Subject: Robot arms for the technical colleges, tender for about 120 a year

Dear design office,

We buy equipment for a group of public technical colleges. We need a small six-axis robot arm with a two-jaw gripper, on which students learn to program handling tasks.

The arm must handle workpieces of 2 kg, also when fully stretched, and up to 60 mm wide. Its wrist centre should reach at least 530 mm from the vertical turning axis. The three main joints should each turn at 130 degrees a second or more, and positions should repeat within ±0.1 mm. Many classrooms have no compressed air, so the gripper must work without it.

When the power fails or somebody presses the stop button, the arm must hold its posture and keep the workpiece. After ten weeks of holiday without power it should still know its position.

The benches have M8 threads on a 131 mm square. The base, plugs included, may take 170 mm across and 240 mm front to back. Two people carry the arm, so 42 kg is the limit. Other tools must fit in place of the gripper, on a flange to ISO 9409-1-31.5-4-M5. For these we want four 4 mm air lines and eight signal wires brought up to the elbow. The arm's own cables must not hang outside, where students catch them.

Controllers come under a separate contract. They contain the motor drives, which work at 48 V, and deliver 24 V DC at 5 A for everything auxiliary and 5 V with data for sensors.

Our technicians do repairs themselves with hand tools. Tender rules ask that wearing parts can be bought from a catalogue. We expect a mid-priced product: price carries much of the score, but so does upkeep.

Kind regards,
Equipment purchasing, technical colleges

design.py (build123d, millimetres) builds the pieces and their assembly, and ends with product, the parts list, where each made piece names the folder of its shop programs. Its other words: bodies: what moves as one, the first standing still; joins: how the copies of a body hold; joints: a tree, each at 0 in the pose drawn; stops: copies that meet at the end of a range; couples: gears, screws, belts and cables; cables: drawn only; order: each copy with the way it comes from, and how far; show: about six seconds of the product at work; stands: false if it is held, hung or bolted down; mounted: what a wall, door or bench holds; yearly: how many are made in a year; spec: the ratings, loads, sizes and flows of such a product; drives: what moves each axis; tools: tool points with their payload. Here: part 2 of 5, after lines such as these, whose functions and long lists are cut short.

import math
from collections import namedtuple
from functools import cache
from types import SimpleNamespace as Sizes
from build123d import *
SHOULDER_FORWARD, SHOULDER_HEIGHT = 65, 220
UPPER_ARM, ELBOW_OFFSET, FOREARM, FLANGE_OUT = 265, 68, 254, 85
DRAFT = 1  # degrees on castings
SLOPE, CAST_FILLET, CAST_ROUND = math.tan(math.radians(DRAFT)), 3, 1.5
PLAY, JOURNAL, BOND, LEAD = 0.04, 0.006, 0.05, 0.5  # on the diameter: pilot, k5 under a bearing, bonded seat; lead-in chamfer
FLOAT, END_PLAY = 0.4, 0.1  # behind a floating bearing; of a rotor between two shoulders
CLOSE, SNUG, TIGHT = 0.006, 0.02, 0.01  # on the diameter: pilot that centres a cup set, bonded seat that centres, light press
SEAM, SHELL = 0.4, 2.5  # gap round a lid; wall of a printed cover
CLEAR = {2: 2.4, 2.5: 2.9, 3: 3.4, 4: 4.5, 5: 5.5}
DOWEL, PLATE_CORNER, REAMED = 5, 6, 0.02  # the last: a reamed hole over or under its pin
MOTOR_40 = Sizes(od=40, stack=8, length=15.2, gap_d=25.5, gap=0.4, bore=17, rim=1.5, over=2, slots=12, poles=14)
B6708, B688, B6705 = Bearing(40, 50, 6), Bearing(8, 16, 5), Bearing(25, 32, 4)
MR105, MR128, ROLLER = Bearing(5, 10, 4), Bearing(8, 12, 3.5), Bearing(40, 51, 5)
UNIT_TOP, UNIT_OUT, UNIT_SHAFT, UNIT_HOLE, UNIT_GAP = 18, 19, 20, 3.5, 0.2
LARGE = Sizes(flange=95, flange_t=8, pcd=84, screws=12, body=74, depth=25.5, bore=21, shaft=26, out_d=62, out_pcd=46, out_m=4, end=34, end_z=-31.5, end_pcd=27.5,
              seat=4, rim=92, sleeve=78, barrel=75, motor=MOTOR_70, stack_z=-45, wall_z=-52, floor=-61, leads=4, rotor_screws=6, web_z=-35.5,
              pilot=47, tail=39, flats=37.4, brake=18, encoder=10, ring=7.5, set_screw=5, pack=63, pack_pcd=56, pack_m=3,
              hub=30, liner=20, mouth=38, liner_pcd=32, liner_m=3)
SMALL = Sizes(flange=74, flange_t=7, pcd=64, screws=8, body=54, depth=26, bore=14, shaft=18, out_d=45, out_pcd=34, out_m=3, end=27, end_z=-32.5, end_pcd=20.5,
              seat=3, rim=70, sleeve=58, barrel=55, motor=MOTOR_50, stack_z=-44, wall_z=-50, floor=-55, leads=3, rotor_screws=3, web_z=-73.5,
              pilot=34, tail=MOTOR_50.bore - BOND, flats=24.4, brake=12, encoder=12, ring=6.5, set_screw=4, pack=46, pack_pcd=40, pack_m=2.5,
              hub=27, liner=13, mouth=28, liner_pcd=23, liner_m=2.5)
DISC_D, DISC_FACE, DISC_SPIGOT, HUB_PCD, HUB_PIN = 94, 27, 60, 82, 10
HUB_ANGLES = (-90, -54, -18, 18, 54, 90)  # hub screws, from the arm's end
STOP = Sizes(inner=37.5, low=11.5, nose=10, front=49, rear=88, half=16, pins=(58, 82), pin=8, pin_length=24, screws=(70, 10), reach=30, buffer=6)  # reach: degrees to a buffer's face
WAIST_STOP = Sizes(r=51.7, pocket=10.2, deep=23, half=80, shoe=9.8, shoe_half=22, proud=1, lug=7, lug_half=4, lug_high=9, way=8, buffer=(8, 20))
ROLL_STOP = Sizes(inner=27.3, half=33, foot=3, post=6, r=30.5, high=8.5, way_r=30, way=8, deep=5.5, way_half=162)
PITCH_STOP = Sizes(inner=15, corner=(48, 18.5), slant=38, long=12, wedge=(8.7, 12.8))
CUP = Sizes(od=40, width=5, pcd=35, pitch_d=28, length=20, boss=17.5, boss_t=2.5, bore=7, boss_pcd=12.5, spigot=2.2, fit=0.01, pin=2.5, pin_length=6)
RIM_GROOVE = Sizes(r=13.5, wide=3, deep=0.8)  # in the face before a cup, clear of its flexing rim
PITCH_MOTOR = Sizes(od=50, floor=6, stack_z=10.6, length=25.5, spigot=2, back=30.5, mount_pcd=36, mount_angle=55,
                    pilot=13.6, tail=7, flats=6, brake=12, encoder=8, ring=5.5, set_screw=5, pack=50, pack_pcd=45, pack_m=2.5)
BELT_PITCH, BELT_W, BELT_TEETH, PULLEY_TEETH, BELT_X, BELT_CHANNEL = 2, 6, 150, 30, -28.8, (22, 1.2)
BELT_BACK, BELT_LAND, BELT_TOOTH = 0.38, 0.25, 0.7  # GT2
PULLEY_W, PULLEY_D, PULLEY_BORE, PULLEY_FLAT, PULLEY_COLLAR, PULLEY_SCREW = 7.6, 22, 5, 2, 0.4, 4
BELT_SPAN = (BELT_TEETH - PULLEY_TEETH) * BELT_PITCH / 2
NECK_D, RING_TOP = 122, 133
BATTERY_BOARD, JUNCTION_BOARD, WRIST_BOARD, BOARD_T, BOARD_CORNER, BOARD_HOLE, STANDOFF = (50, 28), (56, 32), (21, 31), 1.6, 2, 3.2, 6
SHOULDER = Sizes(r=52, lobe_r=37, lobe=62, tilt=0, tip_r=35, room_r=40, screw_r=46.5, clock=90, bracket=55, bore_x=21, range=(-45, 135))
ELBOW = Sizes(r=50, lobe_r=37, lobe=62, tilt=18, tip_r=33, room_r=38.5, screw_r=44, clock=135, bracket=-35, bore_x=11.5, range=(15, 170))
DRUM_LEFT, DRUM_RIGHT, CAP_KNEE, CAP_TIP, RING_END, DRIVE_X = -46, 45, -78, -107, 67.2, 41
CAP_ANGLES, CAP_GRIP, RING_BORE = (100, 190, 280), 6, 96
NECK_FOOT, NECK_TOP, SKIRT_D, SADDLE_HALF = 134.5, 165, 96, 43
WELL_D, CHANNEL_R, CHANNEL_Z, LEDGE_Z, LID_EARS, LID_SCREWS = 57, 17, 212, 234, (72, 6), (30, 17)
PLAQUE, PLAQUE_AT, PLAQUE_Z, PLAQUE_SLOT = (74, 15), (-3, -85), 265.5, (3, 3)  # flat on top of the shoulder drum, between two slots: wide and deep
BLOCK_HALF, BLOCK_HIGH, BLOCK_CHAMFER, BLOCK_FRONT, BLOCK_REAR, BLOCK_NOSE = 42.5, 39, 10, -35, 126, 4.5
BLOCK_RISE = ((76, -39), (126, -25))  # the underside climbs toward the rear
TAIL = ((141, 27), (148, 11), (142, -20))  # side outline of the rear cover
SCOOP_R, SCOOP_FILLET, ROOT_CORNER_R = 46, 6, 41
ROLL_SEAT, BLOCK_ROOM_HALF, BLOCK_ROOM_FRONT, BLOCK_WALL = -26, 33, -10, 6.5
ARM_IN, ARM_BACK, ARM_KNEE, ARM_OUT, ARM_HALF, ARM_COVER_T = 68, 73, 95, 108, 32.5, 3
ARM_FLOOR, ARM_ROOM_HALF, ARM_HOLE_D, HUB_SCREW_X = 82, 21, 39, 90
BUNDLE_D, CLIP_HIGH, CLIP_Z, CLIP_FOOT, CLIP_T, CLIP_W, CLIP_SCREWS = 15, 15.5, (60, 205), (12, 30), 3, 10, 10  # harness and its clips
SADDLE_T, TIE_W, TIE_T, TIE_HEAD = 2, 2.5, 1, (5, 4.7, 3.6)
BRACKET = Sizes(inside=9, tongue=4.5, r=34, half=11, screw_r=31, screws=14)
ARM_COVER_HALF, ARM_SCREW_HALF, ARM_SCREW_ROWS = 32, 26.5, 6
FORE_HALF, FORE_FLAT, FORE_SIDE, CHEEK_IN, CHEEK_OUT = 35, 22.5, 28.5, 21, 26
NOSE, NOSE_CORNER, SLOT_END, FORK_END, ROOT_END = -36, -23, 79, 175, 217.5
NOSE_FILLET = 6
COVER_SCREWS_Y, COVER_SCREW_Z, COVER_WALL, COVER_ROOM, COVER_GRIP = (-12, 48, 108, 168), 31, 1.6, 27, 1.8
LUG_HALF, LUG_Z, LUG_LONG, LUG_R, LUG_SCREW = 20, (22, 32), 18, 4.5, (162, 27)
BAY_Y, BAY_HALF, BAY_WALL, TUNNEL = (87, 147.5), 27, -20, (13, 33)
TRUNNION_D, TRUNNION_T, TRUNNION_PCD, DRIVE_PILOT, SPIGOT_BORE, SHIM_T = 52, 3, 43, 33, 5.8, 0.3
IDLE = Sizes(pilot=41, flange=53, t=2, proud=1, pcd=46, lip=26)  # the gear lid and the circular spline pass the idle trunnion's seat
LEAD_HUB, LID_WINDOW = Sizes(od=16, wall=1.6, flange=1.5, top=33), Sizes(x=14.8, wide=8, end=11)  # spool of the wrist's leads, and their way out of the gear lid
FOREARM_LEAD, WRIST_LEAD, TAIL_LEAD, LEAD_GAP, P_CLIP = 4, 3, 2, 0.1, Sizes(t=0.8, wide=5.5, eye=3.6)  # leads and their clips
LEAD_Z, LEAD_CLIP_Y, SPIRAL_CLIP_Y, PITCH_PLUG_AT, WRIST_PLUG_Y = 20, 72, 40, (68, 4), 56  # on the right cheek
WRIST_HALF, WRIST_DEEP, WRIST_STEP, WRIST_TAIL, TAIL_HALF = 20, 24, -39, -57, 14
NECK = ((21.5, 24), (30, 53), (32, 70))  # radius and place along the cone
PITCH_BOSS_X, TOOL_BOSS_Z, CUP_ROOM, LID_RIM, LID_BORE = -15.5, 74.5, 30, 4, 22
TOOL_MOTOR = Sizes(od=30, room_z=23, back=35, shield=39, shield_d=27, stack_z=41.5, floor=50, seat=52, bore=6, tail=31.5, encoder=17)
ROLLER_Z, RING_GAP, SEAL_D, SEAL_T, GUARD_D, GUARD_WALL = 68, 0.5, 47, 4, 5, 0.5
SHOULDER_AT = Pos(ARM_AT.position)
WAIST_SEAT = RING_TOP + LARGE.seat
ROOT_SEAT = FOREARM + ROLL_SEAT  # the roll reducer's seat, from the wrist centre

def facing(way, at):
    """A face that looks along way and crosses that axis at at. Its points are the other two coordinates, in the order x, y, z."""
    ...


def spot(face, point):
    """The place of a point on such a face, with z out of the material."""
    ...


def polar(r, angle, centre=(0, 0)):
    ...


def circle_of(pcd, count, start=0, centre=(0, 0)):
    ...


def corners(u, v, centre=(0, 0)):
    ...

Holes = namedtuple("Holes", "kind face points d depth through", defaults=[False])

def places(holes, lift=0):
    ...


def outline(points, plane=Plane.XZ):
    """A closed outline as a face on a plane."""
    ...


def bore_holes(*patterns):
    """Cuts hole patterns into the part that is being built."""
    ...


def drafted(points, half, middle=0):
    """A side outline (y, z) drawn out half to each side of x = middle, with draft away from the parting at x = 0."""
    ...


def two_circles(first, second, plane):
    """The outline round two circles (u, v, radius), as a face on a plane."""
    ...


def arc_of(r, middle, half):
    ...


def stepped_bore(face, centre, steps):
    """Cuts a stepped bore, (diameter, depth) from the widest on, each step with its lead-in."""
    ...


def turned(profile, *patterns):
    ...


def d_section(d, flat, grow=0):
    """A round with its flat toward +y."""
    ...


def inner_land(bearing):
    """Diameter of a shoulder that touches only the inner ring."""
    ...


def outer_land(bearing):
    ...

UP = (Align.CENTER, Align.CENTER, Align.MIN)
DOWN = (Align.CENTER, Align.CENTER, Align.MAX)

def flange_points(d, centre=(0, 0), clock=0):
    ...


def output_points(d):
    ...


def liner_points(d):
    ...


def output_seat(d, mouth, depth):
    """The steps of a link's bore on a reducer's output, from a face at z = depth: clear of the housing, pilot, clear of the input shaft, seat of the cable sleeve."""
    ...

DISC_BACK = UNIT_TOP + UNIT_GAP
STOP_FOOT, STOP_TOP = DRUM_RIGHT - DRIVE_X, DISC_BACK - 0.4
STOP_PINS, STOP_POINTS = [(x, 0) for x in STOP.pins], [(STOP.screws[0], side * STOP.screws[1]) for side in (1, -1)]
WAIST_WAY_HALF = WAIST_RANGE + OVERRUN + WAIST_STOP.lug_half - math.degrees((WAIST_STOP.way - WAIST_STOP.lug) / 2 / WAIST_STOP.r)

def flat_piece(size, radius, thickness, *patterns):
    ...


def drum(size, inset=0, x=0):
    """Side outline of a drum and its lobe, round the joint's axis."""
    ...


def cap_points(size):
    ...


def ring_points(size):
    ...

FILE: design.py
def drum_holes(size, harness, centre=(0, 0)):
    """For reducer, ring cover, stop block, cap and harness bracket; the harness leaves the drum's face at harness."""
    moved = lambda points: [(y + centre[0], z + centre[1]) for y, z in points]
    on_lobe = lambda points: moved([polar(v, size.tilt + 90, polar(u, size.tilt)) for u, v in points])
    return [Holes("tap", facing("+X", DRIVE_X - LARGE.seat), flange_points(LARGE, centre, size.clock), 3, 9),
            Holes("tap", facing("+X", DRUM_RIGHT), moved(ring_points(size)), 3, 8),
            Holes("tap", facing("+X", DRUM_RIGHT), on_lobe(STOP_POINTS), 5, 12.5),
            Holes("ream", facing("+X", DRUM_RIGHT), on_lobe(STOP_PINS), STOP.pin + REAMED, STOP.pin_length / 2 + 0.5),
            Holes("tap", facing("-X", DRUM_LEFT), moved(cap_points(size)), 3, 8),
            Holes("tap", facing("-X", DRUM_LEFT), [polar(BRACKET.screw_r, size.bracket + side * BRACKET.screws, harness) for side in (1, -1)], 3, 6)]


def drum_bore(size, centre=(0, 0)):
    return facing("+X", DRUM_RIGHT), centre, [(LARGE.flange + 0.6, DRUM_RIGHT - DRIVE_X + LARGE.seat), (LARGE.sleeve, DRUM_RIGHT - size.bore_x)]


def cast_drum(size, stock):
    """Half the draft lies outside the outline and half inside it."""
    face = drum(size, -0.4)
    return [Solid.extrude_taper(face, Vector(end, 0, 0), DRAFT) for end in (DRUM_RIGHT + stock, DRUM_LEFT - stock)]


DRUM_WALL_X = 22  # the reducer's seat reaches in to here
J2, LOBE = (-SHOULDER_FORWARD, SHOULDER_HEIGHT), polar(ELBOW.lobe, ELBOW.tilt)


def cast_turret(stock=0):
    with BuildPart() as saddle:
        add(drafted([(-NECK_D / 2 - 2, NECK_TOP - 5), (NECK_D / 2 + 2, NECK_TOP - 5), (NECK_D / 2 - 4, NECK_TOP + 3), (30, SHOULDER_HEIGHT - 4), (-NECK_D / 2 - 2, SHOULDER_HEIGHT - 4)], SADDLE_HALF))
        Cylinder(NECK_D / 2 - 2, SHOULDER_HEIGHT, align=UP, mode=Mode.INTERSECT)
    with BuildPart() as part:
        revolve(outline([(0, NECK_FOOT - stock), (NECK_D / 2, NECK_FOOT - stock), (NECK_D / 2, NECK_TOP - 1, 2), (0, NECK_TOP + 2)]), Axis.Z)
        add(saddle.part)
        add([SHOULDER_AT * half for half in cast_drum(SHOULDER, stock)])
    return part.part


def turret_room(reach):
    with BuildPart() as room:
        extrude(two_circles((*J2, SHOULDER.room_r), (0, CHANNEL_Z, CHANNEL_R), Plane.YZ.offset(DRUM_LEFT - reach)), DRUM_WALL_X - DRUM_LEFT + reach, dir=(1, 0, 0))
        fillet(room.faces().sort_by(Axis.X)[-1].edges(), CAST_FILLET - 1)
        with Locations(spot(facing("+X", 0), J2)):
            Cylinder(LARGE.sleeve / 2 - 3, DRUM_RIGHT + reach, align=UP)
        with Locations((0, 0, WAIST_SEAT + LARGE.hub + 2)):  # well over the waist's screws
            Cylinder(WELL_D / 2, SHOULDER_HEIGHT + SHOULDER.r + reach - WAIST_SEAT - LARGE.hub, align=UP)
    return room.part


def lid_plan(inset, z):
    with BuildSketch(Plane.XY.offset(z)) as plan:
        Circle(WELL_D / 2 + 2 - inset)
        with Locations((0, LID_EARS[1] + inset)):
            RectangleRounded(LID_EARS[0] - 2 * inset, 50, 8.5 - inset, align=(Align.CENTER, Align.MIN))
    return plan.sketch


TURRET_FLOOR = WAIST_SEAT + LARGE.hub
PLAQUE_SLOTS = [[(PLAQUE_AT[0] + end * (PLAQUE[0] / 2 - 4), PLAQUE_AT[1] + side * (PLAQUE[1] / 2 - 2)) for end in (-1, 1)] for side in (-1, 1)]
TURRET_SKIRT = (facing("-Z", NECK_FOOT), (0, 0), output_seat(LARGE, SKIRT_D, NECK_FOOT - WAIST_SEAT))
TURRET_HOLES = drum_holes(SHOULDER, (0, CHANNEL_Z), J2) + [
    Holes("drill", facing("-Z", WAIST_SEAT + UNIT_OUT), output_points(LARGE), CLEAR[4], LARGE.hub - UNIT_OUT, True),
    Holes("tap", facing("-Z", WAIST_SEAT + UNIT_OUT), liner_points(LARGE), 3, LARGE.hub - UNIT_OUT, True),
    Holes("tap", facing("+Z", LEDGE_Z), [(side * LID_SCREWS[0], LID_SCREWS[1]) for side in (1, -1)], 3, 7)]


def make_turret():
    with BuildPart() as part:
        add(cast_turret())
        add(turret_room(5), mode=Mode.SUBTRACT)
        stepped_bore(*drum_bore(SHOULDER, J2))
        stepped_bore(*TURRET_SKIRT)
        with BuildSketch(Plane.XY.offset(NECK_FOOT)):  # the lug of the waist's stop runs here
            SlotArc(arc_of(WAIST_STOP.r, -90, WAIST_WAY_HALF), WAIST_STOP.way)
        extrude(amount=WAIST_STOP.lug_high, mode=Mode.SUBTRACT)
        with Locations((0, 0, TURRET_FLOOR)):
            Cylinder(WELL_D / 2 - 1, 3, align=UP, mode=Mode.SUBTRACT)
        extrude(lid_plan(0, LEDGE_Z), SHOULDER.r, mode=Mode.SUBTRACT)
        with BuildSketch(Plane.XY.offset(PLAQUE_Z)):
            with Locations(PLAQUE_AT):
                RectangleRounded(*PLAQUE, 3)
        extrude(amount=10, mode=Mode.SUBTRACT)
        with BuildSketch(Plane.XY.offset(PLAQUE_Z - PLAQUE_SLOT[1])):
            for start, end in PLAQUE_SLOTS:
                SlotArc(Edge.make_line(start, end), PLAQUE_SLOT[0])
        extrude(amount=10, mode=Mode.SUBTRACT)
        bore_holes(*TURRET_HOLES)
    return part.part


def make_turret_lid():
    screws = TURRET_HOLES[-1].points
    with BuildPart() as part:
        extrude(SHOULDER_AT * drum(SHOULDER), DRUM_RIGHT, both=True)
        with BuildPart(mode=Mode.SUBTRACT):
            extrude(SHOULDER_AT * drum(SHOULDER, SHELL + 0.5), DRUM_RIGHT, both=True)
            with Locations(*[(x, y, LEDGE_Z) for x, y in screws]):
                Box(13, 24, SHOULDER.r, align=UP, mode=Mode.SUBTRACT)  # bosses
        extrude(lid_plan(SEAM, LEDGE_Z), SHOULDER.r, mode=Mode.INTERSECT)
        bore_holes(Holes("drill", facing("+Z", LEDGE_Z + CAP_GRIP), screws, CLEAR[3], CAP_GRIP, True), Holes("flat", facing("+Z", LEDGE_Z + CAP_GRIP + 30), screws, 6.4, 30))
    return part.part


def cap_body(size, wall):
    with BuildPart() as part:
        extrude(drum(size, wall, DRUM_LEFT), DRUM_LEFT - CAP_KNEE - wall, dir=(-1, 0, 0))
        knee = CAP_KNEE + wall
        revolve(outline([(knee, 0), (knee, size.r - wall), (CAP_TIP + wall, size.tip_r - wall * 0.6), (CAP_TIP + wall, 0)], Plane.XY), Axis.X)
    return part.part


def make_cap(size):
    with BuildPart() as part:
        add(cap_body(size, 0))
        with BuildPart(mode=Mode.SUBTRACT):
            add(cap_body(size, SHELL))
            with Locations(*[spot(facing("-X", DRUM_LEFT), p) for p in cap_points(size)]):
                Cylinder(4.7, DRUM_LEFT - CAP_TIP, align=UP, mode=Mode.SUBTRACT)  # screw tubes
        bore_holes(Holes("drill", facing("-X", DRUM_LEFT - CAP_GRIP), cap_points(size), CLEAR[3], CAP_GRIP, True),
                   Holes("flat", facing("-X", CAP_TIP), cap_points(size), 6.4, DRUM_LEFT - CAP_GRIP - CAP_TIP))
    return part.part


def make_shoulder_cap():
    return make_cap(SHOULDER)


def make_elbow_cap():
    return make_cap(ELBOW)


def make_ring_cover(size):
    """Hides the reducer's flange, the output disc and the stop block."""
    with BuildPart() as part:
        extrude(drum(size, 0, DRUM_RIGHT), RING_END - DRUM_RIGHT, dir=(1, 0, 0))
        with Locations(spot(facing("+X", DRUM_RIGHT), (0, 0))):
            Cylinder(RING_BORE / 2, RING_END, align=UP, mode=Mode.SUBTRACT)
        with BuildPart(mode=Mode.SUBTRACT):
            extrude(drum(size, SHELL, DRUM_RIGHT), RING_END - DRUM_RIGHT - SHELL, dir=(1, 0, 0))
            with Locations(spot(facing("+X", DRUM_RIGHT), (0, 0))):
                Cylinder(size.r + 0.5, RING_END, align=UP, mode=Mode.SUBTRACT)
            with Locations(*[spot(facing("+X", DRUM_RIGHT), p) for p in ring_points(size)]):
                Cylinder(7, RING_END, align=UP, mode=Mode.SUBTRACT)
        with Locations(spot(facing("+X", DRUM_RIGHT), (0, 0)) * Rot(0, 0, size.tilt)):  # the stop block passes here
            Box(size.lobe, 2 * (STOP.half + SEAM), DISC_BACK - STOP_FOOT, align=(Align.MIN, Align.CENTER, Align.MIN), mode=Mode.SUBTRACT)
        bore_holes(Holes("drill", facing("+X", DRUM_RIGHT + CAP_GRIP), ring_points(size), CLEAR[3], CAP_GRIP, True),
                   Holes("flat", facing("+X", RING_END), ring_points(size), 7, RING_END - DRUM_RIGHT - CAP_GRIP))
    return part.part


def make_shoulder_ring_cover():
    return make_ring_cover(SHOULDER)


def make_elbow_ring_cover():
    return make_ring_cover(ELBOW)


# ================================================================ upper arm: z runs from the shoulder to the elbow
def arm_outline(half, x):
    return two_circles((0, 0, half), (0, UPPER_ARM, half), Plane.YZ.offset(x))


def cast_upper_arm(stock=0):
    """It is drawn from the sand along x, and parts at the back of its bar."""
    with BuildPart() as part:
        add(Solid.extrude_taper(arm_outline(ARM_HALF + (ARM_OUT - ARM_BACK) * SLOPE, ARM_BACK), Vector(ARM_OUT - ARM_BACK + stock, 0, 0), DRAFT))
        for z, size in ((0, SHOULDER), (UPPER_ARM, ELBOW)):
            hub = [(0, ARM_IN - stock), (size.r - (ARM_BACK - ARM_IN + stock) * SLOPE, ARM_IN - stock), (size.r, ARM_BACK),
                   (size.r - (ARM_KNEE - ARM_BACK) * SLOPE, ARM_KNEE), (ARM_HALF - 1, ARM_OUT - 0.5), (0, ARM_OUT - 0.5)]
            add(spot(facing("+X", 0), (0, z)) * Solid.revolve(outline(hub), 360, Axis.Z))
        with BuildPart(mode=Mode.SUBTRACT) as channel:
            add(Solid.extrude_taper(arm_outline(ARM_ROOM_HALF + 2 * stock * SLOPE, ARM_OUT + stock), Vector(ARM_FLOOR - ARM_OUT - stock, 0, 0), 2 * DRAFT))
            fillet(channel.faces().sort_by(Axis.X)[0].edges(), CAST_FILLET)
    return part.part


HUB_SCREWS = [polar(HUB_PCD / 2, end + a, (0, z)) for z, end in ((0, -90), (UPPER_ARM, 90)) for a in HUB_ANGLES]
ARM_SCREWS = [(y, k * UPPER_ARM / (ARM_SCREW_ROWS - 1)) for k in range(ARM_SCREW_ROWS) for y in (-ARM_SCREW_HALF, ARM_SCREW_HALF)]
ARM_SEATS = [(facing("-X", ARM_IN), (0, z), [(DISC_SPIGOT, LARGE.hub - DISC_FACE + 0.5), (ARM_HOLE_D, ARM_FLOOR - ARM_IN + 1)]) for z in (0, UPPER_ARM)]
ARM_HOLES = [Holes("flat", facing("+X", ARM_OUT), HUB_SCREWS, 8, ARM_OUT - HUB_SCREW_X),
             Holes("drill", facing("+X", HUB_SCREW_X), HUB_SCREWS, CLEAR[4], HUB_SCREW_X - ARM_IN, True),
             Holes("tap", facing("+X", ARM_OUT), ARM_SCREWS, 3, 8),
             Holes("tap", facing("+X", ARM_FLOOR), [(0, z + side * CLIP_SCREWS) for z in CLIP_Z for side in (-1, 1)], 3, 6),
             Holes("ream", facing("-X", ARM_IN), [(0, HUB_PCD / 2), (0, UPPER_ARM - HUB_PCD / 2)], DOWEL + REAMED, ARM_FLOOR - ARM_IN + 0.1, True)]


def make_upper_arm():
    with BuildPart() as part:
        add(cast_upper_arm())
        for seat in ARM_SEATS:
            stepped_bore(*seat)
        bore_holes(*ARM_HOLES)
    return part.part


TIE_R, TIE_Z = (BUNDLE_D + SADDLE_T) / 2, -SADDLE_T / 2  # the tie goes round the bundle and the saddle's bridge
CLIP_HOLES = Holes("drill", facing("+Z", CLIP_T - CLIP_HIGH), [(0, side * CLIP_SCREWS) for side in (-1, 1)], CLEAR[3], CLIP_T, True)
BRACKET_HOLES = Holes("drill", facing("+Y", BRACKET.inside + CLIP_T), [polar(BRACKET.screw_r, side * BRACKET.screws - 90) for side in (1, -1)], CLEAR[3], CLIP_T, True)


def saddle():
    """Under the harness, which runs along y; a cable tie passes through its tunnel."""
    with BuildPart() as part:
        with BuildSketch(Plane.XZ):
            with Locations((0, TIE_Z)):
                Circle(TIE_R)
            Rectangle(CLIP_W, CLIP_HIGH, align=(Align.CENTER, Align.MAX))
            with Locations((0, -BUNDLE_D / 4)):
                Rectangle(2 * BUNDLE_D, BUNDLE_D, align=(Align.CENTER, Align.MIN), mode=Mode.SUBTRACT)
            Circle(BUNDLE_D / 2, mode=Mode.SUBTRACT)
        extrude(amount=CLIP_W / 2, both=True)
        with BuildSketch(Plane.XZ):
            Rectangle(2 * BUNDLE_D, 2 * (CLIP_HIGH - CLIP_T))
            with Locations((0, TIE_Z)):
                Circle(TIE_R, mode=Mode.SUBTRACT)
        extrude(amount=(TIE_W + 1) / 2, both=True, mode=Mode.SUBTRACT)
    return part.part


def make_harness_clip():  # holds the end of a twisting length
    with BuildPart() as part:
        add(saddle())
        with BuildSketch(Plane.XY.offset(-CLIP_HIGH)):
            RectangleRounded(*CLIP_FOOT, 3)
        extrude(amount=CLIP_T)
        bore_holes(CLIP_HOLES)
    return part.part


def make_harness_bracket():  # holds the harness where it leaves a drum for the cap
    with BuildPart() as part:
        add(saddle())
        with Locations((0, CLIP_W / 2, -CLIP_HIGH)):
            Box(CLIP_W, BRACKET.inside - CLIP_W / 2, BRACKET.tongue, align=(Align.CENTER, Align.MIN, Align.MIN))
        with BuildSketch(Plane.XZ.offset(-BRACKET.inside)):
            Circle(BRACKET.r)
            with Locations((0, BRACKET.tongue - CLIP_HIGH)):
                Rectangle(2 * BRACKET.half, BRACKET.r, align=(Align.CENTER, Align.MAX), mode=Mode.INTERSECT)
        extrude(amount=-CLIP_T)
        bore_holes(BRACKET_HOLES)
    return part.part


def make_cable_tie(loop=TIE_R):
    with BuildPart() as part:
        with Locations((-loop - TIE_T / 2, 0, -loop)):
            Box(*TIE_HEAD, align=DOWN)
        with BuildSketch(Plane.XZ):
            for r, mode in ((loop + TIE_T, Mode.ADD), (loop, Mode.SUBTRACT)):
                Circle(r, mode=mode)
                Rectangle(r, r, align=Align.MAX, mode=mode)
        extrude(amount=TIE_W / 2, both=True)
    return part.part


def clip_span(d, count):
    return (count - 1) * (d + LEAD_GAP)


def clip_eye(d, count):
    return (clip_span(d, count) + d) / 2 + P_CLIP.eye


def make_lead_clip(d, count=1):
    """A P clip on z = 0, round leads that run along y side by side."""
    span, eye = clip_span(d, count), clip_eye(d, count)
    with BuildPart() as part:
        with BuildSketch(Plane.XZ):
            Rectangle(eye + P_CLIP.wide / 2, 2 * P_CLIP.t, align=Align.MIN)
            with Locations((0, d / 2 + P_CLIP.t)):
                for across, mode in ((d + 2 * P_CLIP.t, Mode.ADD), (d, Mode.SUBTRACT)):
                    SlotCenterToCenter(span, across, mode=mode) if span else Circle(across / 2, mode=mode)
        extrude(amount=P_CLIP.wide / 2, both=True)
        bore_holes(Holes("drill", facing("+Z", 2 * P_CLIP.t), [(eye, 0)], CLEAR[2.5], 2 * P_CLIP.t, True))
    return part.part


ARM_COVER_HOLES = Holes("sunk", facing("+Z", ARM_COVER_T), ARM_SCREWS, 3, ARM_COVER_T, True)


def make_arm_cover():
    with BuildPart() as part:
        with BuildSketch():
            SlotCenterPoint((0, UPPER_ARM / 2), (0, UPPER_ARM), 2 * ARM_COVER_HALF)
        extrude(amount=ARM_COVER_T)
        bore_holes(ARM_COVER_HOLES)
    return part.part


# ================================================================ elbow housing: the origin is on the elbow's axis
def block_section(y, length, inset=0):
    """The block's eight-sided bar, with draft on top and underside."""
    x, z, c, rise = BLOCK_HALF - inset, BLOCK_HIGH - inset, BLOCK_CHAMFER - 0.6 * inset, (BLOCK_HALF - BLOCK_CHAMFER) * SLOPE / 2
    half = [(0, z + rise), (x - c, z - rise), (x, z - c), (x, c - z), (x - c, rise - z), (0, -z - rise)]
    points = half + [(-u, v) for u, v in half[-2:0:-1]]
    return Solid.extrude(outline([(u, v + ELBOW_OFFSET) for u, v in points], Plane.XZ.offset(-y)), (0, length, 0))


def raised(points):
    return [(y, z + ELBOW_OFFSET) for y, z in points]


def cast_elbow_housing(stock=0):
    ((y0, z0), (y1, z1)), flat = BLOCK_RISE, BLOCK_HALF - BLOCK_NOSE
    with BuildPart() as part:
        add(block_section(BLOCK_FRONT, BLOCK_REAR + stock - BLOCK_FRONT))
        under = [(y0 - (y1 - y0), 2 * z0 - z1), (y1 + (y1 - y0), 2 * z1 - z0), (y1 + (y1 - y0), 2 * z0 - z1)]
        for side in (1, -1):
            add(Solid.extrude_taper(outline(raised(under), Plane.YZ.offset(side * (BLOCK_HALF + 1))), Vector(-side * (BLOCK_HALF + 1), 0, 0), DRAFT), mode=Mode.SUBTRACT)
            extrude(outline([(side * (BLOCK_HALF + 1), BLOCK_FRONT + BLOCK_NOSE + 1), (side * flat, BLOCK_FRONT + flat * SLOPE), (0, BLOCK_FRONT), (side * (BLOCK_HALF + 1), BLOCK_FRONT - 4)], Plane.XY),
                    2 * ELBOW_OFFSET, dir=(0, 0, 1), mode=Mode.SUBTRACT)
        add(cast_drum(ELBOW, stock))
    return part.part


def elbow_room(reach):
    (y0, z0), (y1, z1) = BLOCK_RISE
    low, high = BLOCK_WALL - BLOCK_HIGH, BLOCK_HIGH - BLOCK_WALL
    with BuildPart() as room:
        extrude(two_circles((0, 0, ELBOW.room_r), (*LOBE, ELBOW.lobe_r - 10), Plane.YZ.offset(DRUM_LEFT - reach)), DRUM_WALL_X - DRUM_LEFT + reach, dir=(1, 0, 0))
        fillet(room.faces().sort_by(Axis.X)[-1].edges(), CAST_FILLET - 1)
        with Locations(spot(facing("+X", 0), (0, 0))):
            Cylinder(LARGE.sleeve / 2 - 3, DRUM_RIGHT + reach, align=UP)
        with BuildPart():
            add(drafted(raised([(BLOCK_ROOM_FRONT, low), (y0, low), (y1, z1 + BLOCK_WALL + 1), (y1 + reach, z1 + BLOCK_WALL + 1), (y1 + reach, high), (BLOCK_ROOM_FRONT, high)]), BLOCK_ROOM_HALF))
            add(block_section(BLOCK_FRONT, 2 * BLOCK_REAR, BLOCK_WALL - 1.5), mode=Mode.INTERSECT)
            with Locations(spot(facing("+X", DRUM_WALL_X), (0, 0))):  # the wall round the reducer's seat stays whole
                Cylinder(ELBOW.r - 1, DRUM_RIGHT, align=UP, mode=Mode.SUBTRACT)
        with Locations(spot(facing("-Y", 0), (0, ELBOW_OFFSET))):
            Cylinder(SMALL.sleeve / 2 - 3, reach - BLOCK_FRONT, align=UP)
    return room.part


ROLL_BORE = (facing("-Y", BLOCK_FRONT), (0, ELBOW_OFFSET), [(SMALL.flange + 0.6, ROLL_SEAT + 0.3 - BLOCK_FRONT), (SMALL.rim + 0.5, ROLL_SEAT + SMALL.seat - BLOCK_FRONT),
                                                           (SMALL.sleeve, BLOCK_ROOM_FRONT + 1.5 - BLOCK_FRONT)])
ROLL_POINTS = sorted(flange_points(SMALL, (0, ELBOW_OFFSET)), key=lambda point: point[1])  # the two at the top hold the roll's stop as well
REAR_SCREWS = [(x, ELBOW_OFFSET + z) for x in (-37.7, 37.7) for z in (-12, 21)]
AIR_PORTS, USER_PORT, PORT_X = corners(9, 9, (104, ELBOW_OFFSET + 7)), (74, ELBOW_OFFSET + 15), 1.5 - BLOCK_HALF
ELBOW_HOLES = drum_holes(ELBOW, LOBE) + [
    Holes("tap", facing("-Y", ROLL_SEAT + SMALL.seat), ROLL_POINTS[:-2], 3, 7), Holes("tap", facing("-Y", ROLL_SEAT + SMALL.seat), ROLL_POINTS[-2:], 3, 8),
    Holes("tap", facing("+Y", BLOCK_REAR), REAR_SCREWS, 3, 8),
    Holes("flat", facing("-X", -BLOCK_HALF), AIR_PORTS, 16, BLOCK_HALF + PORT_X), Holes("tap", facing("-X", PORT_X), AIR_PORTS, 10, -PORT_X - BLOCK_ROOM_HALF + 0.1, True),
    Holes("flat", facing("-X", -BLOCK_HALF), [USER_PORT], 20, BLOCK_HALF + PORT_X), Holes("tap", facing("-X", PORT_X), [USER_PORT], 12, -PORT_X - BLOCK_ROOM_HALF + 0.1, True)]


def make_elbow_housing():
    with BuildPart() as part:
        add(cast_elbow_housing())
        add(elbow_room(5), mode=Mode.SUBTRACT)
        stepped_bore(*drum_bore(ELBOW))
        with BuildSketch(Plane.XY.offset(ELBOW_OFFSET)) as scoop:  # the forearm rolls through the front of the drum
            with Locations((0, BLOCK_FRONT)):
                Rectangle(SCOOP_R, ELBOW.r, align=(Align.MIN, Align.MAX))
            fillet(scoop.vertices().sort_by_distance((SCOOP_R, BLOCK_FRONT, 0))[0], SCOOP_FILLET)
        revolve(axis=Axis((0, 0, ELBOW_OFFSET), (0, 1, 0)), mode=Mode.SUBTRACT)
        stepped_bore(*ROLL_BORE)
        bore_holes(*ELBOW_HOLES)
    return part.part


PLUGS = Sizes(power=(12, 10), signal=(-12, 11), roll=(-13, -9.5), pitch=(7, -9.5), wrist=(-3, 0.8))  # on the junction board
JUNCTION_Y, JUNCTION_Z, JUNCTION_POSTS = BLOCK_REAR + 4, ELBOW_OFFSET + 5, [(x, 0) for x in (-24, 24)]
REAR_COVER_HOLES = [Holes("drill", facing("+Y", BLOCK_REAR + CAP_GRIP), REAR_SCREWS, CLEAR[3], CAP_GRIP, True),
                    Holes("flat", facing("+Y", BLOCK_REAR + CAP_GRIP + 20), REAR_SCREWS, 6.4, 20),
                    Holes("flat", facing("-Y", JUNCTION_Y), [(x, JUNCTION_Z) for x, _ in JUNCTION_POSTS], 2.3, 10)]


def make_rear_cover():
    (y1, z1), side = BLOCK_RISE[1], TAIL
    with BuildPart() as part:
        extrude(outline(raised([(y1, BLOCK_HIGH + 0.5), *side, (y1, z1)]), Plane.YZ), BLOCK_HALF + 1, both=True)
        fillet([e for e in part.edges().filter_by(Axis.X) if e.center().Y > y1 + 1], 8)
        add(block_section(y1, 30), mode=Mode.INTERSECT)
        with BuildPart(mode=Mode.SUBTRACT):
            extrude(outline(raised([(y1, BLOCK_HIGH - 4), *[(y - 3, z * 0.9) for y, z in side], (y1, z1 + 4)]), Plane.YZ), BLOCK_ROOM_HALF - 1, both=True)
            with Locations(*places(REAR_COVER_HOLES[2])):
                Cylinder(3.5, 20, align=DOWN, mode=Mode.SUBTRACT)  # posts of the junction board
        bore_holes(*REAR_COVER_HOLES)
    return part.part


def make_junction_board():
    return flat_piece(JUNCTION_BOARD, BOARD_CORNER, BOARD_T, Holes("drill", facing("+Z", BOARD_T), JUNCTION_POSTS, BOARD_HOLE, BOARD_T, True))


# ================================================================ forearm: the origin is the wrist centre
def forearm_section(y, length):
    half = [(FORE_FLAT, BLOCK_HIGH), (FORE_HALF, FORE_SIDE), (FORE_HALF, -FORE_SIDE), (FORE_FLAT, -BLOCK_HIGH)]
    return Solid.extrude(outline(half + [(-x, z) for x, z in half[::-1]], Plane.XZ.offset(-y)), (0, length, 0))

def forearm_bar(x0, x1, end):
    """A slice of the forearm's eight-sided bar with its blunt nose."""
    with BuildPart() as part:
        with BuildSketch(Plane.YZ.offset(x0)) as side:
            with BuildLine():
                ThreePointArc((NOSE_CORNER, BLOCK_HIGH + 1), (NOSE, 0), (NOSE_CORNER, -BLOCK_HIGH - 1))
                Polyline((NOSE_CORNER, -BLOCK_HIGH - 1), (end, -BLOCK_HIGH - 1), (end, BLOCK_HIGH + 1), (NOSE_CORNER, BLOCK_HIGH + 1))
            make_face()
            fillet(side.vertices().group_by(Axis.X)[0], 12)
        extrude(amount=x1 - x0)
        add(forearm_section(2 * NOSE, 2 * FORK_END), mode=Mode.INTERSECT)
    return part.part


def fork_slot(half):
    """The two halves of a slot between the cheeks, with their draft."""
    with BuildPart() as upper:
        with BuildSketch(Plane.XY.offset(BLOCK_HIGH)):
            with Locations((0, SLOT_END)):
                RectangleRounded(2 * (half + BLOCK_HIGH * SLOPE), 3 * SLOT_END, 4, align=(Align.CENTER, Align.MAX))
        extrude(amount=-BLOCK_HIGH, taper=DRAFT)
    return [upper.part, upper.part.mirror(Plane.XY)]


def cast_fork(stock=0):
    """The parting is z = 0."""
    (y, z), heel = PITCH_STOP.corner, polar(PITCH_STOP.long, PITCH_STOP.slant, PITCH_STOP.corner)
    lug = [(y - 2 * z * SLOPE, 0), (y, z), heel, (SLOT_END + 2, heel[1])]
    with BuildPart() as part:
        add(forearm_bar(-CHEEK_OUT - stock, CHEEK_OUT + stock, FORK_END + stock))
        add(fork_slot(CHEEK_IN), mode=Mode.SUBTRACT)
        extrude(outline(lug + [(u, -v) for u, v in lug[:0:-1]], Plane.YZ), CHEEK_IN + 2, both=True)  # lugs of the pitch's stop; the wrist's tail passes between them
        add(fork_slot(PITCH_STOP.inner), mode=Mode.SUBTRACT)
    return part.part


WEDGE_X = PITCH_STOP.inner + 0.5
WEDGE = [(WEDGE_X, 0), (CHEEK_IN, 0), (CHEEK_IN, PITCH_STOP.wedge[1]), (WEDGE_X, PITCH_STOP.wedge[0])]


def make_pitch_buffer():
    """Of 90 Shore A; it is bonded on a lug, with its back to the cheek, and its slope fits the wrist's neck."""
    with BuildPart() as part:
        extrude(outline(WEDGE, Plane.XY), PITCH_STOP.long, dir=(0, 0, 1))
    return part.part


def fork_room(reach):
    with BuildPart() as room:
        with BuildSketch(Plane.YZ.offset(BAY_WALL + 2)):  # bay of the pitch motor
            with Locations((sum(BAY_Y) / 2, 0)):
                RectangleRounded(BAY_Y[1] - BAY_Y[0], 2 * BAY_HALF, 8)
        extrude(amount=CHEEK_OUT + reach - BAY_WALL - 2)
        fillet(room.faces().sort_by(Axis.X)[0].edges(), CAST_FILLET - 1)
        with BuildSketch(Plane.XZ.offset(-BAY_Y[0] - 4)):  # cable tunnel over and under it
            RectangleRounded(2 * TUNNEL[0], 2 * TUNNEL[1], 6)
        extrude(amount=BAY_Y[0] + 4 - FORK_END - reach)
    return room.part


TRUNNION_POINTS, IDLE_POINTS = [polar(TRUNNION_PCD / 2, a) for a in (60, 120, 240, 300)], circle_of(IDLE.pcd, 6)
COVER_POINTS = [(y, z) for y in COVER_SCREWS_Y for z in (COVER_SCREW_Z, -COVER_SCREW_Z)]
LUG_POINTS = [(LUG_SCREW[0], z) for z in (LUG_SCREW[1], -LUG_SCREW[1])]
MOTOR_POINTS, MOTOR_SLIDE, SLIDE_Y = corners(*polar(PITCH_MOTOR.mount_pcd / 2, PITCH_MOTOR.mount_angle)), 4, BELT_SPAN - 1  # 3 forward to take the belt off, 1 back to tension it
LEAD_CLIPS = [(LEAD_CLIP_Y, 1, FOREARM_LEAD, 1), (LEAD_CLIP_Y, -1, FOREARM_LEAD, 1), (SPIRAL_CLIP_Y, 1, WRIST_LEAD, 2)]  # place, side, lead and how many
LEAD_CLIP_POINTS, CHEEK_T = [(y, side * (LEAD_Z - clip_eye(d, count))) for y, side, d, count in LEAD_CLIPS], CHEEK_OUT - CHEEK_IN
IDLE_SEAT = CHEEK_OUT + IDLE.proud - IDLE.t - SHIM_T
FORK_BORES = [(facing("-X", -CHEEK_OUT), (0, 0), [(DRIVE_PILOT, CHEEK_T + 0.5)]),
              (facing("+X", CHEEK_OUT), (0, 0), [(IDLE.flange + SEAM, CHEEK_OUT - IDLE_SEAT), (IDLE.pilot, CHEEK_T + 0.5)])]
LEFT_CHEEK_HOLES, RIGHT_CHEEK_HOLES = [[Holes("tap", face, COVER_POINTS[:4], 2.5, CHEEK_T, True), Holes("tap", face, COVER_POINTS[4:], 2.5, 5), Holes("sunk", face, LUG_POINTS, 4, CHEEK_OUT - LUG_HALF + 1, True)]
                                       for face, _, _ in FORK_BORES]
LEFT_CHEEK_HOLES.insert(0, Holes("tap", facing("-X", -CHEEK_OUT), TRUNNION_POINTS, 3, CHEEK_T, True))
RIGHT_CHEEK_HOLES += [Holes("tap", facing("+X", IDLE_SEAT), IDLE_POINTS, 2.5, IDLE_SEAT - CHEEK_IN, True),
                      Holes("tap", facing("+X", CHEEK_OUT), LEAD_CLIP_POINTS[:2], 2.5, 5.5), Holes("tap", facing("+X", CHEEK_OUT), LEAD_CLIP_POINTS[2:], 2.5, CHEEK_T, True)]
FORK_HOLES = LEFT_CHEEK_HOLES + RIGHT_CHEEK_HOLES


def make_fork():
    with BuildPart() as part:
        add(cast_fork())
        add(fork_room(5), mode=Mode.SUBTRACT)
        for bore in FORK_BORES:
            stepped_bore(*bore)
        with BuildSketch(Plane.XZ.offset(-FORK_END)):  # socket for the root's lugs
            RectangleRounded(2 * LUG_HALF, 2 * LUG_Z[1], LUG_R)
        extrude(amount=LUG_LONG + 0.5, mode=Mode.SUBTRACT)
        with BuildSketch(Plane.YZ.offset(BAY_WALL)):  # seat of the pitch motor
            with Locations((SLIDE_Y, 0)):
                SlotCenterToCenter(MOTOR_SLIDE, PITCH_MOTOR.od + 1)
        extrude(amount=3, mode=Mode.SUBTRACT)
        with BuildSketch(Plane.YZ.offset(BAY_WALL)):  # the motor slides in these to tension the belt
            with Locations((SLIDE_Y, 0)):
                SlotCenterToCenter(MOTOR_SLIDE, PULLEY_D + 2)
                with Locations(*MOTOR_POINTS):
                    SlotCenterToCenter(MOTOR_SLIDE, CLEAR[3])
        extrude(amount=-CHEEK_OUT - BAY_WALL, mode=Mode.SUBTRACT)
        with BuildSketch(Plane.YZ.offset(-CHEEK_OUT)):  # the belt runs in this channel
            SlotCenterPoint((SLIDE_Y / 2, 0), (SLIDE_Y, 0), BELT_CHANNEL[0])
        extrude(amount=BELT_CHANNEL[1], mode=Mode.SUBTRACT)
        bore_holes(*FORK_HOLES)
    return part.part


def make_fork_cover():
    """The right one; the left one is the same piece turned over."""
    with BuildPart() as part:
        add(forearm_bar(CHEEK_OUT, FORE_HALF + 1, FORK_END - SEAM))
        fillet(part.faces().sort_by(Axis.X)[-1].edges().filter_by(GeomType.CIRCLE), NOSE_FILLET)
        with BuildSketch(Plane.YZ.offset(CHEEK_OUT)):
            Circle(COVER_ROOM)
            Rectangle(FORK_END - SEAM - COVER_WALL, 2 * COVER_ROOM, align=(Align.MIN, Align.CENTER))
        extrude(amount=FORE_HALF - COVER_WALL - CHEEK_OUT, mode=Mode.SUBTRACT)
        bore_holes(Holes("drill", facing("+X", CHEEK_OUT + COVER_GRIP), COVER_POINTS, CLEAR[2.5], COVER_GRIP, True),
                   Holes("flat", facing("+X", FORE_HALF), COVER_POINTS, 5.2, FORE_HALF - CHEEK_OUT - COVER_GRIP))
    return part.part


ROOT_FLOOR, ROOT_POCKET = ROOT_SEAT - SMALL.hub, (58, 42, 16)
ROOT_BORE = (facing("+Y", ROOT_END), (0, 0), output_seat(SMALL, SMALL.body + 2, ROOT_SEAT - ROOT_END))
ROOT_HOLES = [Holes("drill", facing("+Y", ROOT_SEAT - UNIT_OUT), output_points(SMALL), CLEAR[3], SMALL.hub - UNIT_OUT, True),
              Holes("tap", facing("+Y", ROOT_SEAT - UNIT_OUT), liner_points(SMALL), 2.5, SMALL.hub - UNIT_OUT, True),
              Holes("tap", facing("+X", LUG_HALF), LUG_POINTS, 4, 11), Holes("tap", facing("-X", -LUG_HALF), LUG_POINTS, 4, 11)]


def make_forearm_root():
    with BuildPart() as part:
        add(forearm_section(FORK_END, ROOT_END - FORK_END))
        with BuildSketch(Plane.XZ.offset(-FORK_END)):
            RectangleRounded(2 * LUG_HALF - 2 * PLAY, 2 * LUG_Z[1] - 2 * PLAY, LUG_R + 0.5)
            Rectangle(2 * FORE_HALF, 2 * LUG_Z[0], mode=Mode.SUBTRACT)
        extrude(amount=LUG_LONG)
        with BuildSketch(Plane.XZ.offset(-ROOT_FLOOR)):
            RectangleRounded(*ROOT_POCKET)
        extrude(amount=ROOT_FLOOR - FORK_END, mode=Mode.SUBTRACT)
        revolve(outline([(ROOT_CORNER_R, ROOT_END), (ROOT_CORNER_R + 6, ROOT_END), (ROOT_CORNER_R + 6, ROOT_END - 6)], Plane.XY), Axis.Y, mode=Mode.SUBTRACT)
        stepped_bore(*ROOT_BORE)
        with BuildSketch(Plane.XZ.offset(-ROOT_END)):  # the post of the roll's stop runs here
            SlotArc(arc_of(ROLL_STOP.way_r, 90, ROLL_STOP.way_half), ROLL_STOP.way)
        extrude(amount=ROLL_STOP.deep, mode=Mode.SUBTRACT)
        bore_holes(*ROOT_HOLES)
    return part.part


# ================================================================ pitch drive
PM = PITCH_MOTOR
PITCH_HOUSING_PROFILE = [(outer_land(B688) / 2, 0), (PM.od / 2, 0, LEAD), (PM.od / 2, PM.length, 0.3), ((MOTOR_40.od + BOND) / 2, PM.length, 0.3), ((MOTOR_40.od + BOND) / 2, PM.stack_z),
                         (MOTOR_40.od / 2 - 0.8, PM.stack_z), (MOTOR_40.od / 2 - 0.8, PM.floor), (B688.od / 2, PM.floor, 0.3), (B688.od / 2, PM.floor - B688.width), (outer_land(B688) / 2, PM.floor - B688.width)]
PITCH_HOUSING_HOLES = [Holes("tap", facing("-Z", 0), MOTOR_POINTS, 3, PM.floor, True), Holes("tap", facing("+Z", PM.length), circle_of(PM.pack_pcd, 3), 2.5, 7.5)]
LEAD_NOTCH, LEAD_FLOOR = 6, PM.stack_z + MOTOR_40.stack + 0.4  # the stator's leads drop in here
PITCH_REAR = PM.length - PM.spigot  # where the rear bearing begins
PITCH_SHIELD_PROFILE = [(B688.od / 2, PITCH_REAR, 0.3), (MOTOR_40.od / 2, PITCH_REAR, 0.3), (MOTOR_40.od / 2, PM.length), (PM.od / 2, PM.length, 0.3), (PM.od / 2, PM.back, 0.3),
                        (PM.pilot / 2, PM.back, 0.3), (PM.pilot / 2, PITCH_REAR + B688.width + END_PLAY), (B688.od / 2, PITCH_REAR + B688.width + END_PLAY)]
PITCH_SHIELD_HOLES = [Holes("drill", facing("+Z", PM.back), PITCH_HOUSING_HOLES[1].points, CLEAR[2.5], PM.back - PM.length, True)]
PULLEY_END, PULLEY_BACK = BELT_X - PULLEY_W / 2, BELT_X + PULLEY_W / 2 + PULLEY_COLLAR
PULLEY_SEAT, PITCH_JOURNAL, ROTOR_SEAT = (PULLEY_BORE + JOURNAL) / 2, (B688.bore + JOURNAL) / 2, (MOTOR_40.bore - BOND) / 2
ROTOR_FOOT, PITCH_TAIL = PM.stack_z - MOTOR_40.over, PM.back + PM.brake + PM.ring
PITCH_SHAFT_PROFILE = [(0, PULLEY_END - BAY_WALL), (PULLEY_SEAT, PULLEY_END - BAY_WALL, 0.3), (PULLEY_SEAT, PULLEY_BACK - BAY_WALL), (PITCH_JOURNAL, PULLEY_BACK - BAY_WALL, 0.3),
                       (PITCH_JOURNAL, PM.floor), (inner_land(B688) / 2, PM.floor), (inner_land(B688) / 2, PM.floor + 1), (10, PM.floor + 1), (10, ROTOR_FOOT), (ROTOR_SEAT, ROTOR_FOOT),
                       (ROTOR_SEAT, PITCH_REAR - 2, LEAD), (inner_land(B688) / 2, PITCH_REAR - 2), (inner_land(B688) / 2, PITCH_REAR), (PITCH_JOURNAL, PITCH_REAR),
                       (PITCH_JOURNAL, PM.back - 1.4, 0.3), (PM.tail / 2, PM.back - 1.4), (PM.tail / 2, PITCH_TAIL, 0.3), (0, PITCH_TAIL)]


def make_pitch_motor_housing():
    with BuildPart() as part:
        add(turned(PITCH_HOUSING_PROFILE, *PITCH_HOUSING_HOLES))
        with Locations((-PM.od / 2, 0, LEAD_FLOOR)):
            Box(PM.od / 2, LEAD_NOTCH, PM.length, align=UP, mode=Mode.SUBTRACT)
    return part.part


def make_pitch_end_shield():
    return turned(PITCH_SHIELD_PROFILE, *PITCH_SHIELD_HOLES)


def make_pitch_motor_shaft():
    with BuildPart() as part:
        revolve(outline(PITCH_SHAFT_PROFILE), Axis.Z)
        with Locations((0, PM.flats / 2 + 1, PM.back + 1), (0, -PM.flats / 2 - 1, PM.back + 1)):  # flats for the brake
            Box(PM.tail, 2, PITCH_TAIL, align=UP, mode=Mode.SUBTRACT)
        with Locations((0, PULLEY_FLAT + 1, PULLEY_BACK - BAY_WALL)):  # flat for the pulley
            Box(PULLEY_BORE, 2, PULLEY_BACK - PULLEY_END, align=DOWN, mode=Mode.SUBTRACT)
    return part.part


# The wrist's gear pieces have z along the pitch axis, from the middle of the wrist toward the right cheek.
SPLINE_X = PITCH_BOSS_X + CUP.length - CUP.width
LID_X = SPLINE_X + CUP.width
CAM_SEAT, CAM_FLAT, TOOL_FLAT = 6, 2.6, 3.6  # flats that drive the wave generators
BELT_WAY, BELT_FLOOR = PULLEY_D + 2, 1.4  # across the drive trunnion, from the cheek's outer face
INPUT_BEARING_X, INPUT_NECK, INPUT_COLLAR_X = BELT_FLOOR - CHEEK_OUT, SPIGOT_BORE - 0.3, PITCH_BOSS_X + CUP.boss_t + 0.5
INPUT_SLIP, CAM_JOURNAL = (MR105.bore - CLOSE) / 2, (CAM_SEAT + TIGHT) / 2  # the shaft slides into the trunnion's bearing, and the pulley locks it there
INPUT_PROFILE = [(0, PULLEY_END), (INPUT_SLIP, PULLEY_END, 0.3), (INPUT_SLIP, INPUT_BEARING_X + MR105.width), (INPUT_NECK / 2, INPUT_BEARING_X + MR105.width), (INPUT_NECK / 2, INPUT_COLLAR_X),
                 (inner_land(MR105) / 2, INPUT_COLLAR_X), (inner_land(MR105) / 2, SPLINE_X), (CAM_JOURNAL, SPLINE_X), (CAM_JOURNAL, LID_X, 0.2), (PULLEY_SEAT, LID_X),
                 (PULLEY_SEAT, LID_X + MR105.width, 0.3), (0, LID_X + MR105.width)]


def make_pitch_input_shaft():
    with BuildPart() as part:
        revolve(outline(INPUT_PROFILE), Axis.Z)
        with Locations((0, PULLEY_FLAT + 1, PULLEY_BACK)):
            Box(PULLEY_BORE, 2, PULLEY_BACK - PULLEY_END, align=DOWN, mode=Mode.SUBTRACT)
        with Locations((0, CAM_FLAT + 1, SPLINE_X)):
            Box(CAM_SEAT, 2, CUP.width, align=UP, mode=Mode.SUBTRACT)
    return part.part


PULLEY_HOLE = Holes("tap", facing("+Y", PULLEY_D / 2), [(0, 0)], 3, PULLEY_D / 2 - PULLEY_FLAT, True)


def make_pulley():
    r, flange = PULLEY_TEETH * BELT_PITCH / (2 * math.pi) - BELT_LAND - 0.02, (PULLEY_W - BELT_W) / 2 - 0.2
    with BuildPart() as part:
        with BuildSketch():
            Circle(r)
            with PolarLocations(r, PULLEY_TEETH):
                Ellipse(BELT_TOOTH + 0.15, 0.72, mode=Mode.SUBTRACT)
        extrude(amount=PULLEY_W / 2, both=True)
        with Locations((0, 0, (PULLEY_W - flange) / 2), (0, 0, (flange - PULLEY_W) / 2)):
            Cylinder(PULLEY_D / 2, flange)
        Cylinder(inner_land(MR105) / 2, PULLEY_W / 2 + PULLEY_COLLAR, align=UP)
        extrude(d_section(PULLEY_BORE, PULLEY_FLAT, SNUG), PULLEY_W, both=True, mode=Mode.SUBTRACT)
        bore_holes(PULLEY_HOLE)
    return part.part


def make_belt():
    """Round the pulley at the origin and the one at BELT_SPAN along x."""
    r = PULLEY_TEETH * BELT_PITCH / (2 * math.pi)

    def on_loop(s, h):
        lap, s = divmod(s, BELT_SPAN + math.pi * r)
        x, y = (s, r + h) if s < BELT_SPAN else polar(r + h, 90 - math.degrees((s - BELT_SPAN) / r), (BELT_SPAN, 0))
        return (BELT_SPAN - x, -y) if lap else (x, y)

    tooth = ((-0.62, 0), (-0.3, BELT_TOOTH), (0.3, BELT_TOOTH), (0.62, 0))
    with BuildPart() as part:
        with BuildSketch():
            with Locations((BELT_SPAN / 2, 0)):
                SlotCenterToCenter(BELT_SPAN, 2 * (r + BELT_BACK))
            Polygon(*[on_loop((k + 0.5) * BELT_PITCH + u, -BELT_LAND - v) for k in range(BELT_TEETH) for u, v in tooth][::-1], align=None, mode=Mode.SUBTRACT)
        extrude(amount=BELT_W / 2, both=True)
    return part.part


# Each flexspline is centred in its bore, and two dowels between its six screws carry 45 N m, more than the brake gives through the gear.
SPLINE_POINTS, BOSS_POINTS, BOSS_PINS = circle_of(CUP.pcd, 6), circle_of(CUP.boss_pcd, 6), circle_of(CUP.boss_pcd, 2, 90)
CUP_PILOT, CUP_SPIGOT, CUP_PIN_DEPTH = (CUP.od - CLOSE) / 2, (CUP.bore - CUP.fit) / 2, CUP.pin_length - CUP.boss_t


def make_circular_spline():
    return turned([(CUP.pitch_d / 2 + 0.03, CUP.length - CUP.width), (CUP_PILOT, CUP.length - CUP.width, 0.3), (CUP_PILOT, CUP.length, 0.3), (CUP.pitch_d / 2 + 0.03, CUP.length)],
                  Holes("drill", facing("+Z", CUP.length), SPLINE_POINTS, CLEAR[2.5], CUP.width, True))


def make_flexspline():
    r, teeth = CUP.pitch_d / 2 - 0.1, CUP.length - CUP.width
    return turned([(CUP.bore / 2, 0), (CUP.boss / 2, 0), (CUP.boss / 2, 0.5), (r - 1.4, 0.5), (r - 0.2, 1.7), (r - 0.2, teeth - 0.4), (r, teeth), (r, CUP.length), (r - 0.6, CUP.length),
                   (r - 0.6, 1.9), (r - 1.6, 0.9), (CUP.boss / 2, 0.9), (CUP.boss / 2, CUP.boss_t), (CUP.bore / 2, CUP.boss_t)],
                  Holes("drill", facing("+Z", CUP.boss_t), BOSS_POINTS, CLEAR[2], CUP.boss_t, True), Holes("ream", facing("+Z", CUP.boss_t), BOSS_PINS, CUP.pin, CUP.boss_t, True))


CAM_W = CUP.width - 0.4


def make_wave_generator(bore, flat):
    r, low = CUP.pitch_d / 2 - 0.75, CUP.length - CUP.width  # its ellipse is drawn round
    high = low + CAM_W
    with BuildPart() as part:
        revolve(outline([(0, low), (r, low, 0.2), (r, high, 0.2), (r - 0.9, high), (r - 0.9, high - 1.6), (r - 2.7, high - 1.6), (r - 2.7, high), (0, high)]), Axis.Z)
        extrude(d_section(bore, flat + SNUG), CUP.length, mode=Mode.SUBTRACT)
        with Locations((0, 0, high - 1.6)):
            with PolarLocations(r - 1.8, 23):
                Cylinder(0.7, 1.2, align=UP)  # balls of the flexible bearing
    return part.part


# On both trunnions z runs from the cheek's outer face toward the wrist.
DRIVE_NOSE, DRIVE_FOOT, TRUNNION_LAND, INPUT_SHOULDER = CHEEK_OUT + PITCH_BOSS_X, CHEEK_OUT - WRIST_HALF, CHEEK_T + 0.4, BELT_FLOOR + MR105.width
INPUT_SEAT, WRIST_JOURNAL = MR105.od + SNUG, (B6705.bore + JOURNAL) / 2  # the input's bearing is bonded in, and takes the wave generator's thrust
DRIVE_TRUNNION_PROFILE = [
    (TRUNNION_D / 2, -TRUNNION_T, 0.3), (TRUNNION_D / 2, 0), ((DRIVE_PILOT - PLAY) / 2, 0), ((DRIVE_PILOT - PLAY) / 2, TRUNNION_LAND, LEAD), (inner_land(B6705) / 2, TRUNNION_LAND),
    (inner_land(B6705) / 2, DRIVE_FOOT), (WRIST_JOURNAL, DRIVE_FOOT), (WRIST_JOURNAL, DRIVE_FOOT + B6705.width, 0.3),
    (CUP.boss / 2, DRIVE_NOSE - 0.5), (CUP.boss / 2, DRIVE_NOSE), (CUP_SPIGOT, DRIVE_NOSE), (CUP_SPIGOT, DRIVE_NOSE + CUP.spigot, 0.2), (SPIGOT_BORE / 2, DRIVE_NOSE + CUP.spigot),
    (SPIGOT_BORE / 2, INPUT_SHOULDER + 0.8), (outer_land(MR105) / 2, INPUT_SHOULDER + 0.8), (outer_land(MR105) / 2, INPUT_SHOULDER), (INPUT_SEAT / 2, INPUT_SHOULDER), (INPUT_SEAT / 2, -TRUNNION_T)]
IDLE_BACK = IDLE.t - IDLE.proud  # under the flange, and behind the bearing
IDLE_GRIP, IDLE_JOURNAL = (B6705.od - JOURNAL) / 2, (B6705.bore - CLOSE) / 2  # the idle side's bearing is pressed into the trunnion, and slides onto the gear lid
IDLE_TRUNNION_PROFILE = [
    (IDLE.flange / 2, -IDLE.proud, 0.3), (IDLE.flange / 2, IDLE_BACK), ((IDLE.pilot - PLAY) / 2, IDLE_BACK), ((IDLE.pilot - PLAY) / 2, CHEEK_T, LEAD), (IDLE_GRIP, CHEEK_T, 0.3),
    (IDLE_GRIP, IDLE_BACK), (outer_land(B6705) / 2, IDLE_BACK), (outer_land(B6705) / 2, IDLE_BACK - FLOAT), (IDLE.lip / 2, IDLE_BACK - FLOAT), (IDLE.lip / 2, -IDLE.proud, LEAD)]
TRUNNION_HOLES = Holes("drill", facing("+Z", 0), TRUNNION_POINTS, CLEAR[3], TRUNNION_T, True)
IDLE_TRUNNION_HOLES = Holes("sunk", facing("-Z", -IDLE.proud), IDLE_POINTS, 2.5, IDLE.t, True)  # flush, for the wrist's leads lie on this face
DRIVE_TRUNNION_HOLES = [TRUNNION_HOLES, Holes("tap", facing("+Z", DRIVE_NOSE), BOSS_POINTS, 2, 4.2), Holes("ream", facing("+Z", DRIVE_NOSE), BOSS_PINS, CUP.pin - REAMED, CUP_PIN_DEPTH)]


def make_drive_trunnion():
    with BuildPart() as part:
        add(turned(DRIVE_TRUNNION_PROFILE, *DRIVE_TRUNNION_HOLES))
        with Locations((0, 0, BELT_FLOOR)):
            Box(2 * TRUNNION_D, BELT_WAY, 2 * TRUNNION_T, align=DOWN, mode=Mode.SUBTRACT)
    return part.part


def make_idle_trunnion():
    """It holds the bearing in which the gear lid's journal runs."""
    return turned(IDLE_TRUNNION_PROFILE, IDLE_TRUNNION_HOLES)


SHIM_BORE, SHIM_HOLES = IDLE.pilot + 0.2, Holes("drill", facing("+Z", SHIM_T), IDLE_POINTS, CLEAR[2.5], SHIM_T, True)


def make_trunnion_shim():  # picked from 0.1 to 0.5 so that the wrist's bearings run without end play
    return turned([(SHIM_BORE / 2, 0), (IDLE.flange / 2, 0), (IDLE.flange / 2, SHIM_T), (SHIM_BORE / 2, SHIM_T)], SHIM_HOLES)


LID_DISC, HUB_FOOT, LID_END = LID_X + LID_RIM, LID_X + MR105.width + 1, CHEEK_OUT + IDLE.proud


def make_trunnion_bush():
    """A spool that turns with the wrist. The wrist's leads go once round it, pinched in the gear lid's bore, and on to the inner end of their spiral; its spigot shuts the bearing's bore."""
    flange, core, spigot = (LID_BORE - BOND) / 2, LEAD_HUB.od / 2, (MR105.od - SEAM) / 2
    return turned([(0, HUB_FOOT - 1 + FLOAT), (spigot, HUB_FOOT - 1 + FLOAT), (spigot, HUB_FOOT), (flange, HUB_FOOT, 0.3), (flange, HUB_FOOT + LEAD_HUB.flange), (core, HUB_FOOT + LEAD_HUB.flange),
                   (core, LEAD_HUB.top, LEAD), (core - LEAD_HUB.wall, LEAD_HUB.top), (core - LEAD_HUB.wall, HUB_FOOT + LEAD_HUB.flange), (0, HUB_FOOT + LEAD_HUB.flange)])


GEAR_LID_PROFILE = [(MR105.od / 2, LID_X, 0.3), (CUP_PILOT, LID_X, 0.3), (CUP_PILOT, LID_DISC, 0.3), (inner_land(B6705) / 2, LID_DISC), (inner_land(B6705) / 2, CHEEK_IN), (IDLE_JOURNAL, CHEEK_IN),
                    (IDLE_JOURNAL, LID_END, LEAD), (LID_BORE / 2, LID_END, LEAD), (LID_BORE / 2, HUB_FOOT), (MR105.od / 2, HUB_FOOT)]
GEAR_LID_HOLES = Holes("drill", facing("+Z", LID_DISC), SPLINE_POINTS, CLEAR[2.5], LID_RIM, True)


def rim_groove(face):
    with BuildSketch(Plane(spot(face, (0, 0)))) as ring:
        Circle(RIM_GROOVE.r + RIM_GROOVE.wide / 2)
        Circle(RIM_GROOVE.r - RIM_GROOVE.wide / 2, mode=Mode.SUBTRACT)
    return ring.sketch


def make_gear_lid():
    """It shuts the pitch gear, centres its wave generator, and carries the wrist on the idle side."""
    with BuildPart() as part:
        add(turned(GEAR_LID_PROFILE, GEAR_LID_HOLES))
        extrude(rim_groove(facing("-Z", LID_X)), -RIM_GROOVE.deep, mode=Mode.SUBTRACT)
        with BuildSketch(Plane.XZ):  # the wrist's leads leave here along a tangent, toward the tail
            SlotCenterPoint((-LID_WINDOW.end - 3, LID_WINDOW.x), (-LID_WINDOW.end, LID_WINDOW.x), LID_WINDOW.wide)
        extrude(amount=CUP.od / 2, mode=Mode.SUBTRACT)
    return part.part


# ================================================================ wrist and tool roll
TM = TOOL_MOTOR
WRIST_END, TOOL_SPLINE_Z = NECK[-1][1], TOOL_BOSS_Z - CUP.length
WRIST_BAR = 32.5
WRIST_PROFILE = [(0, WRIST_TAIL), (WRIST_BAR, WRIST_TAIL), (WRIST_BAR, NECK[0][1]), *NECK, (ROLLER.od / 2, WRIST_END, 0.3), (ROLLER.od / 2, ROLLER_Z), (outer_land(ROLLER) / 2, ROLLER_Z),
                 (outer_land(ROLLER) / 2, TOOL_SPLINE_Z + CUP.width + 1), (CUP.od / 2, TOOL_SPLINE_Z + CUP.width + 1, LEAD), (CUP.od / 2, TM.seat), (TM.od / 2 + 0.1, TM.seat, 0.3), (TM.od / 2 + 0.1, TM.room_z), (0, TM.room_z)]
WRIST_BORES = [(facing("+X", WRIST_HALF), (0, 0), [(CUP.od, WRIST_HALF - SPLINE_X), (CUP_ROOM, 2 * WRIST_HALF - B6705.width + 0.5)]),
               (facing("-X", -WRIST_HALF), (0, 0), [(B6705.od, B6705.width)])]
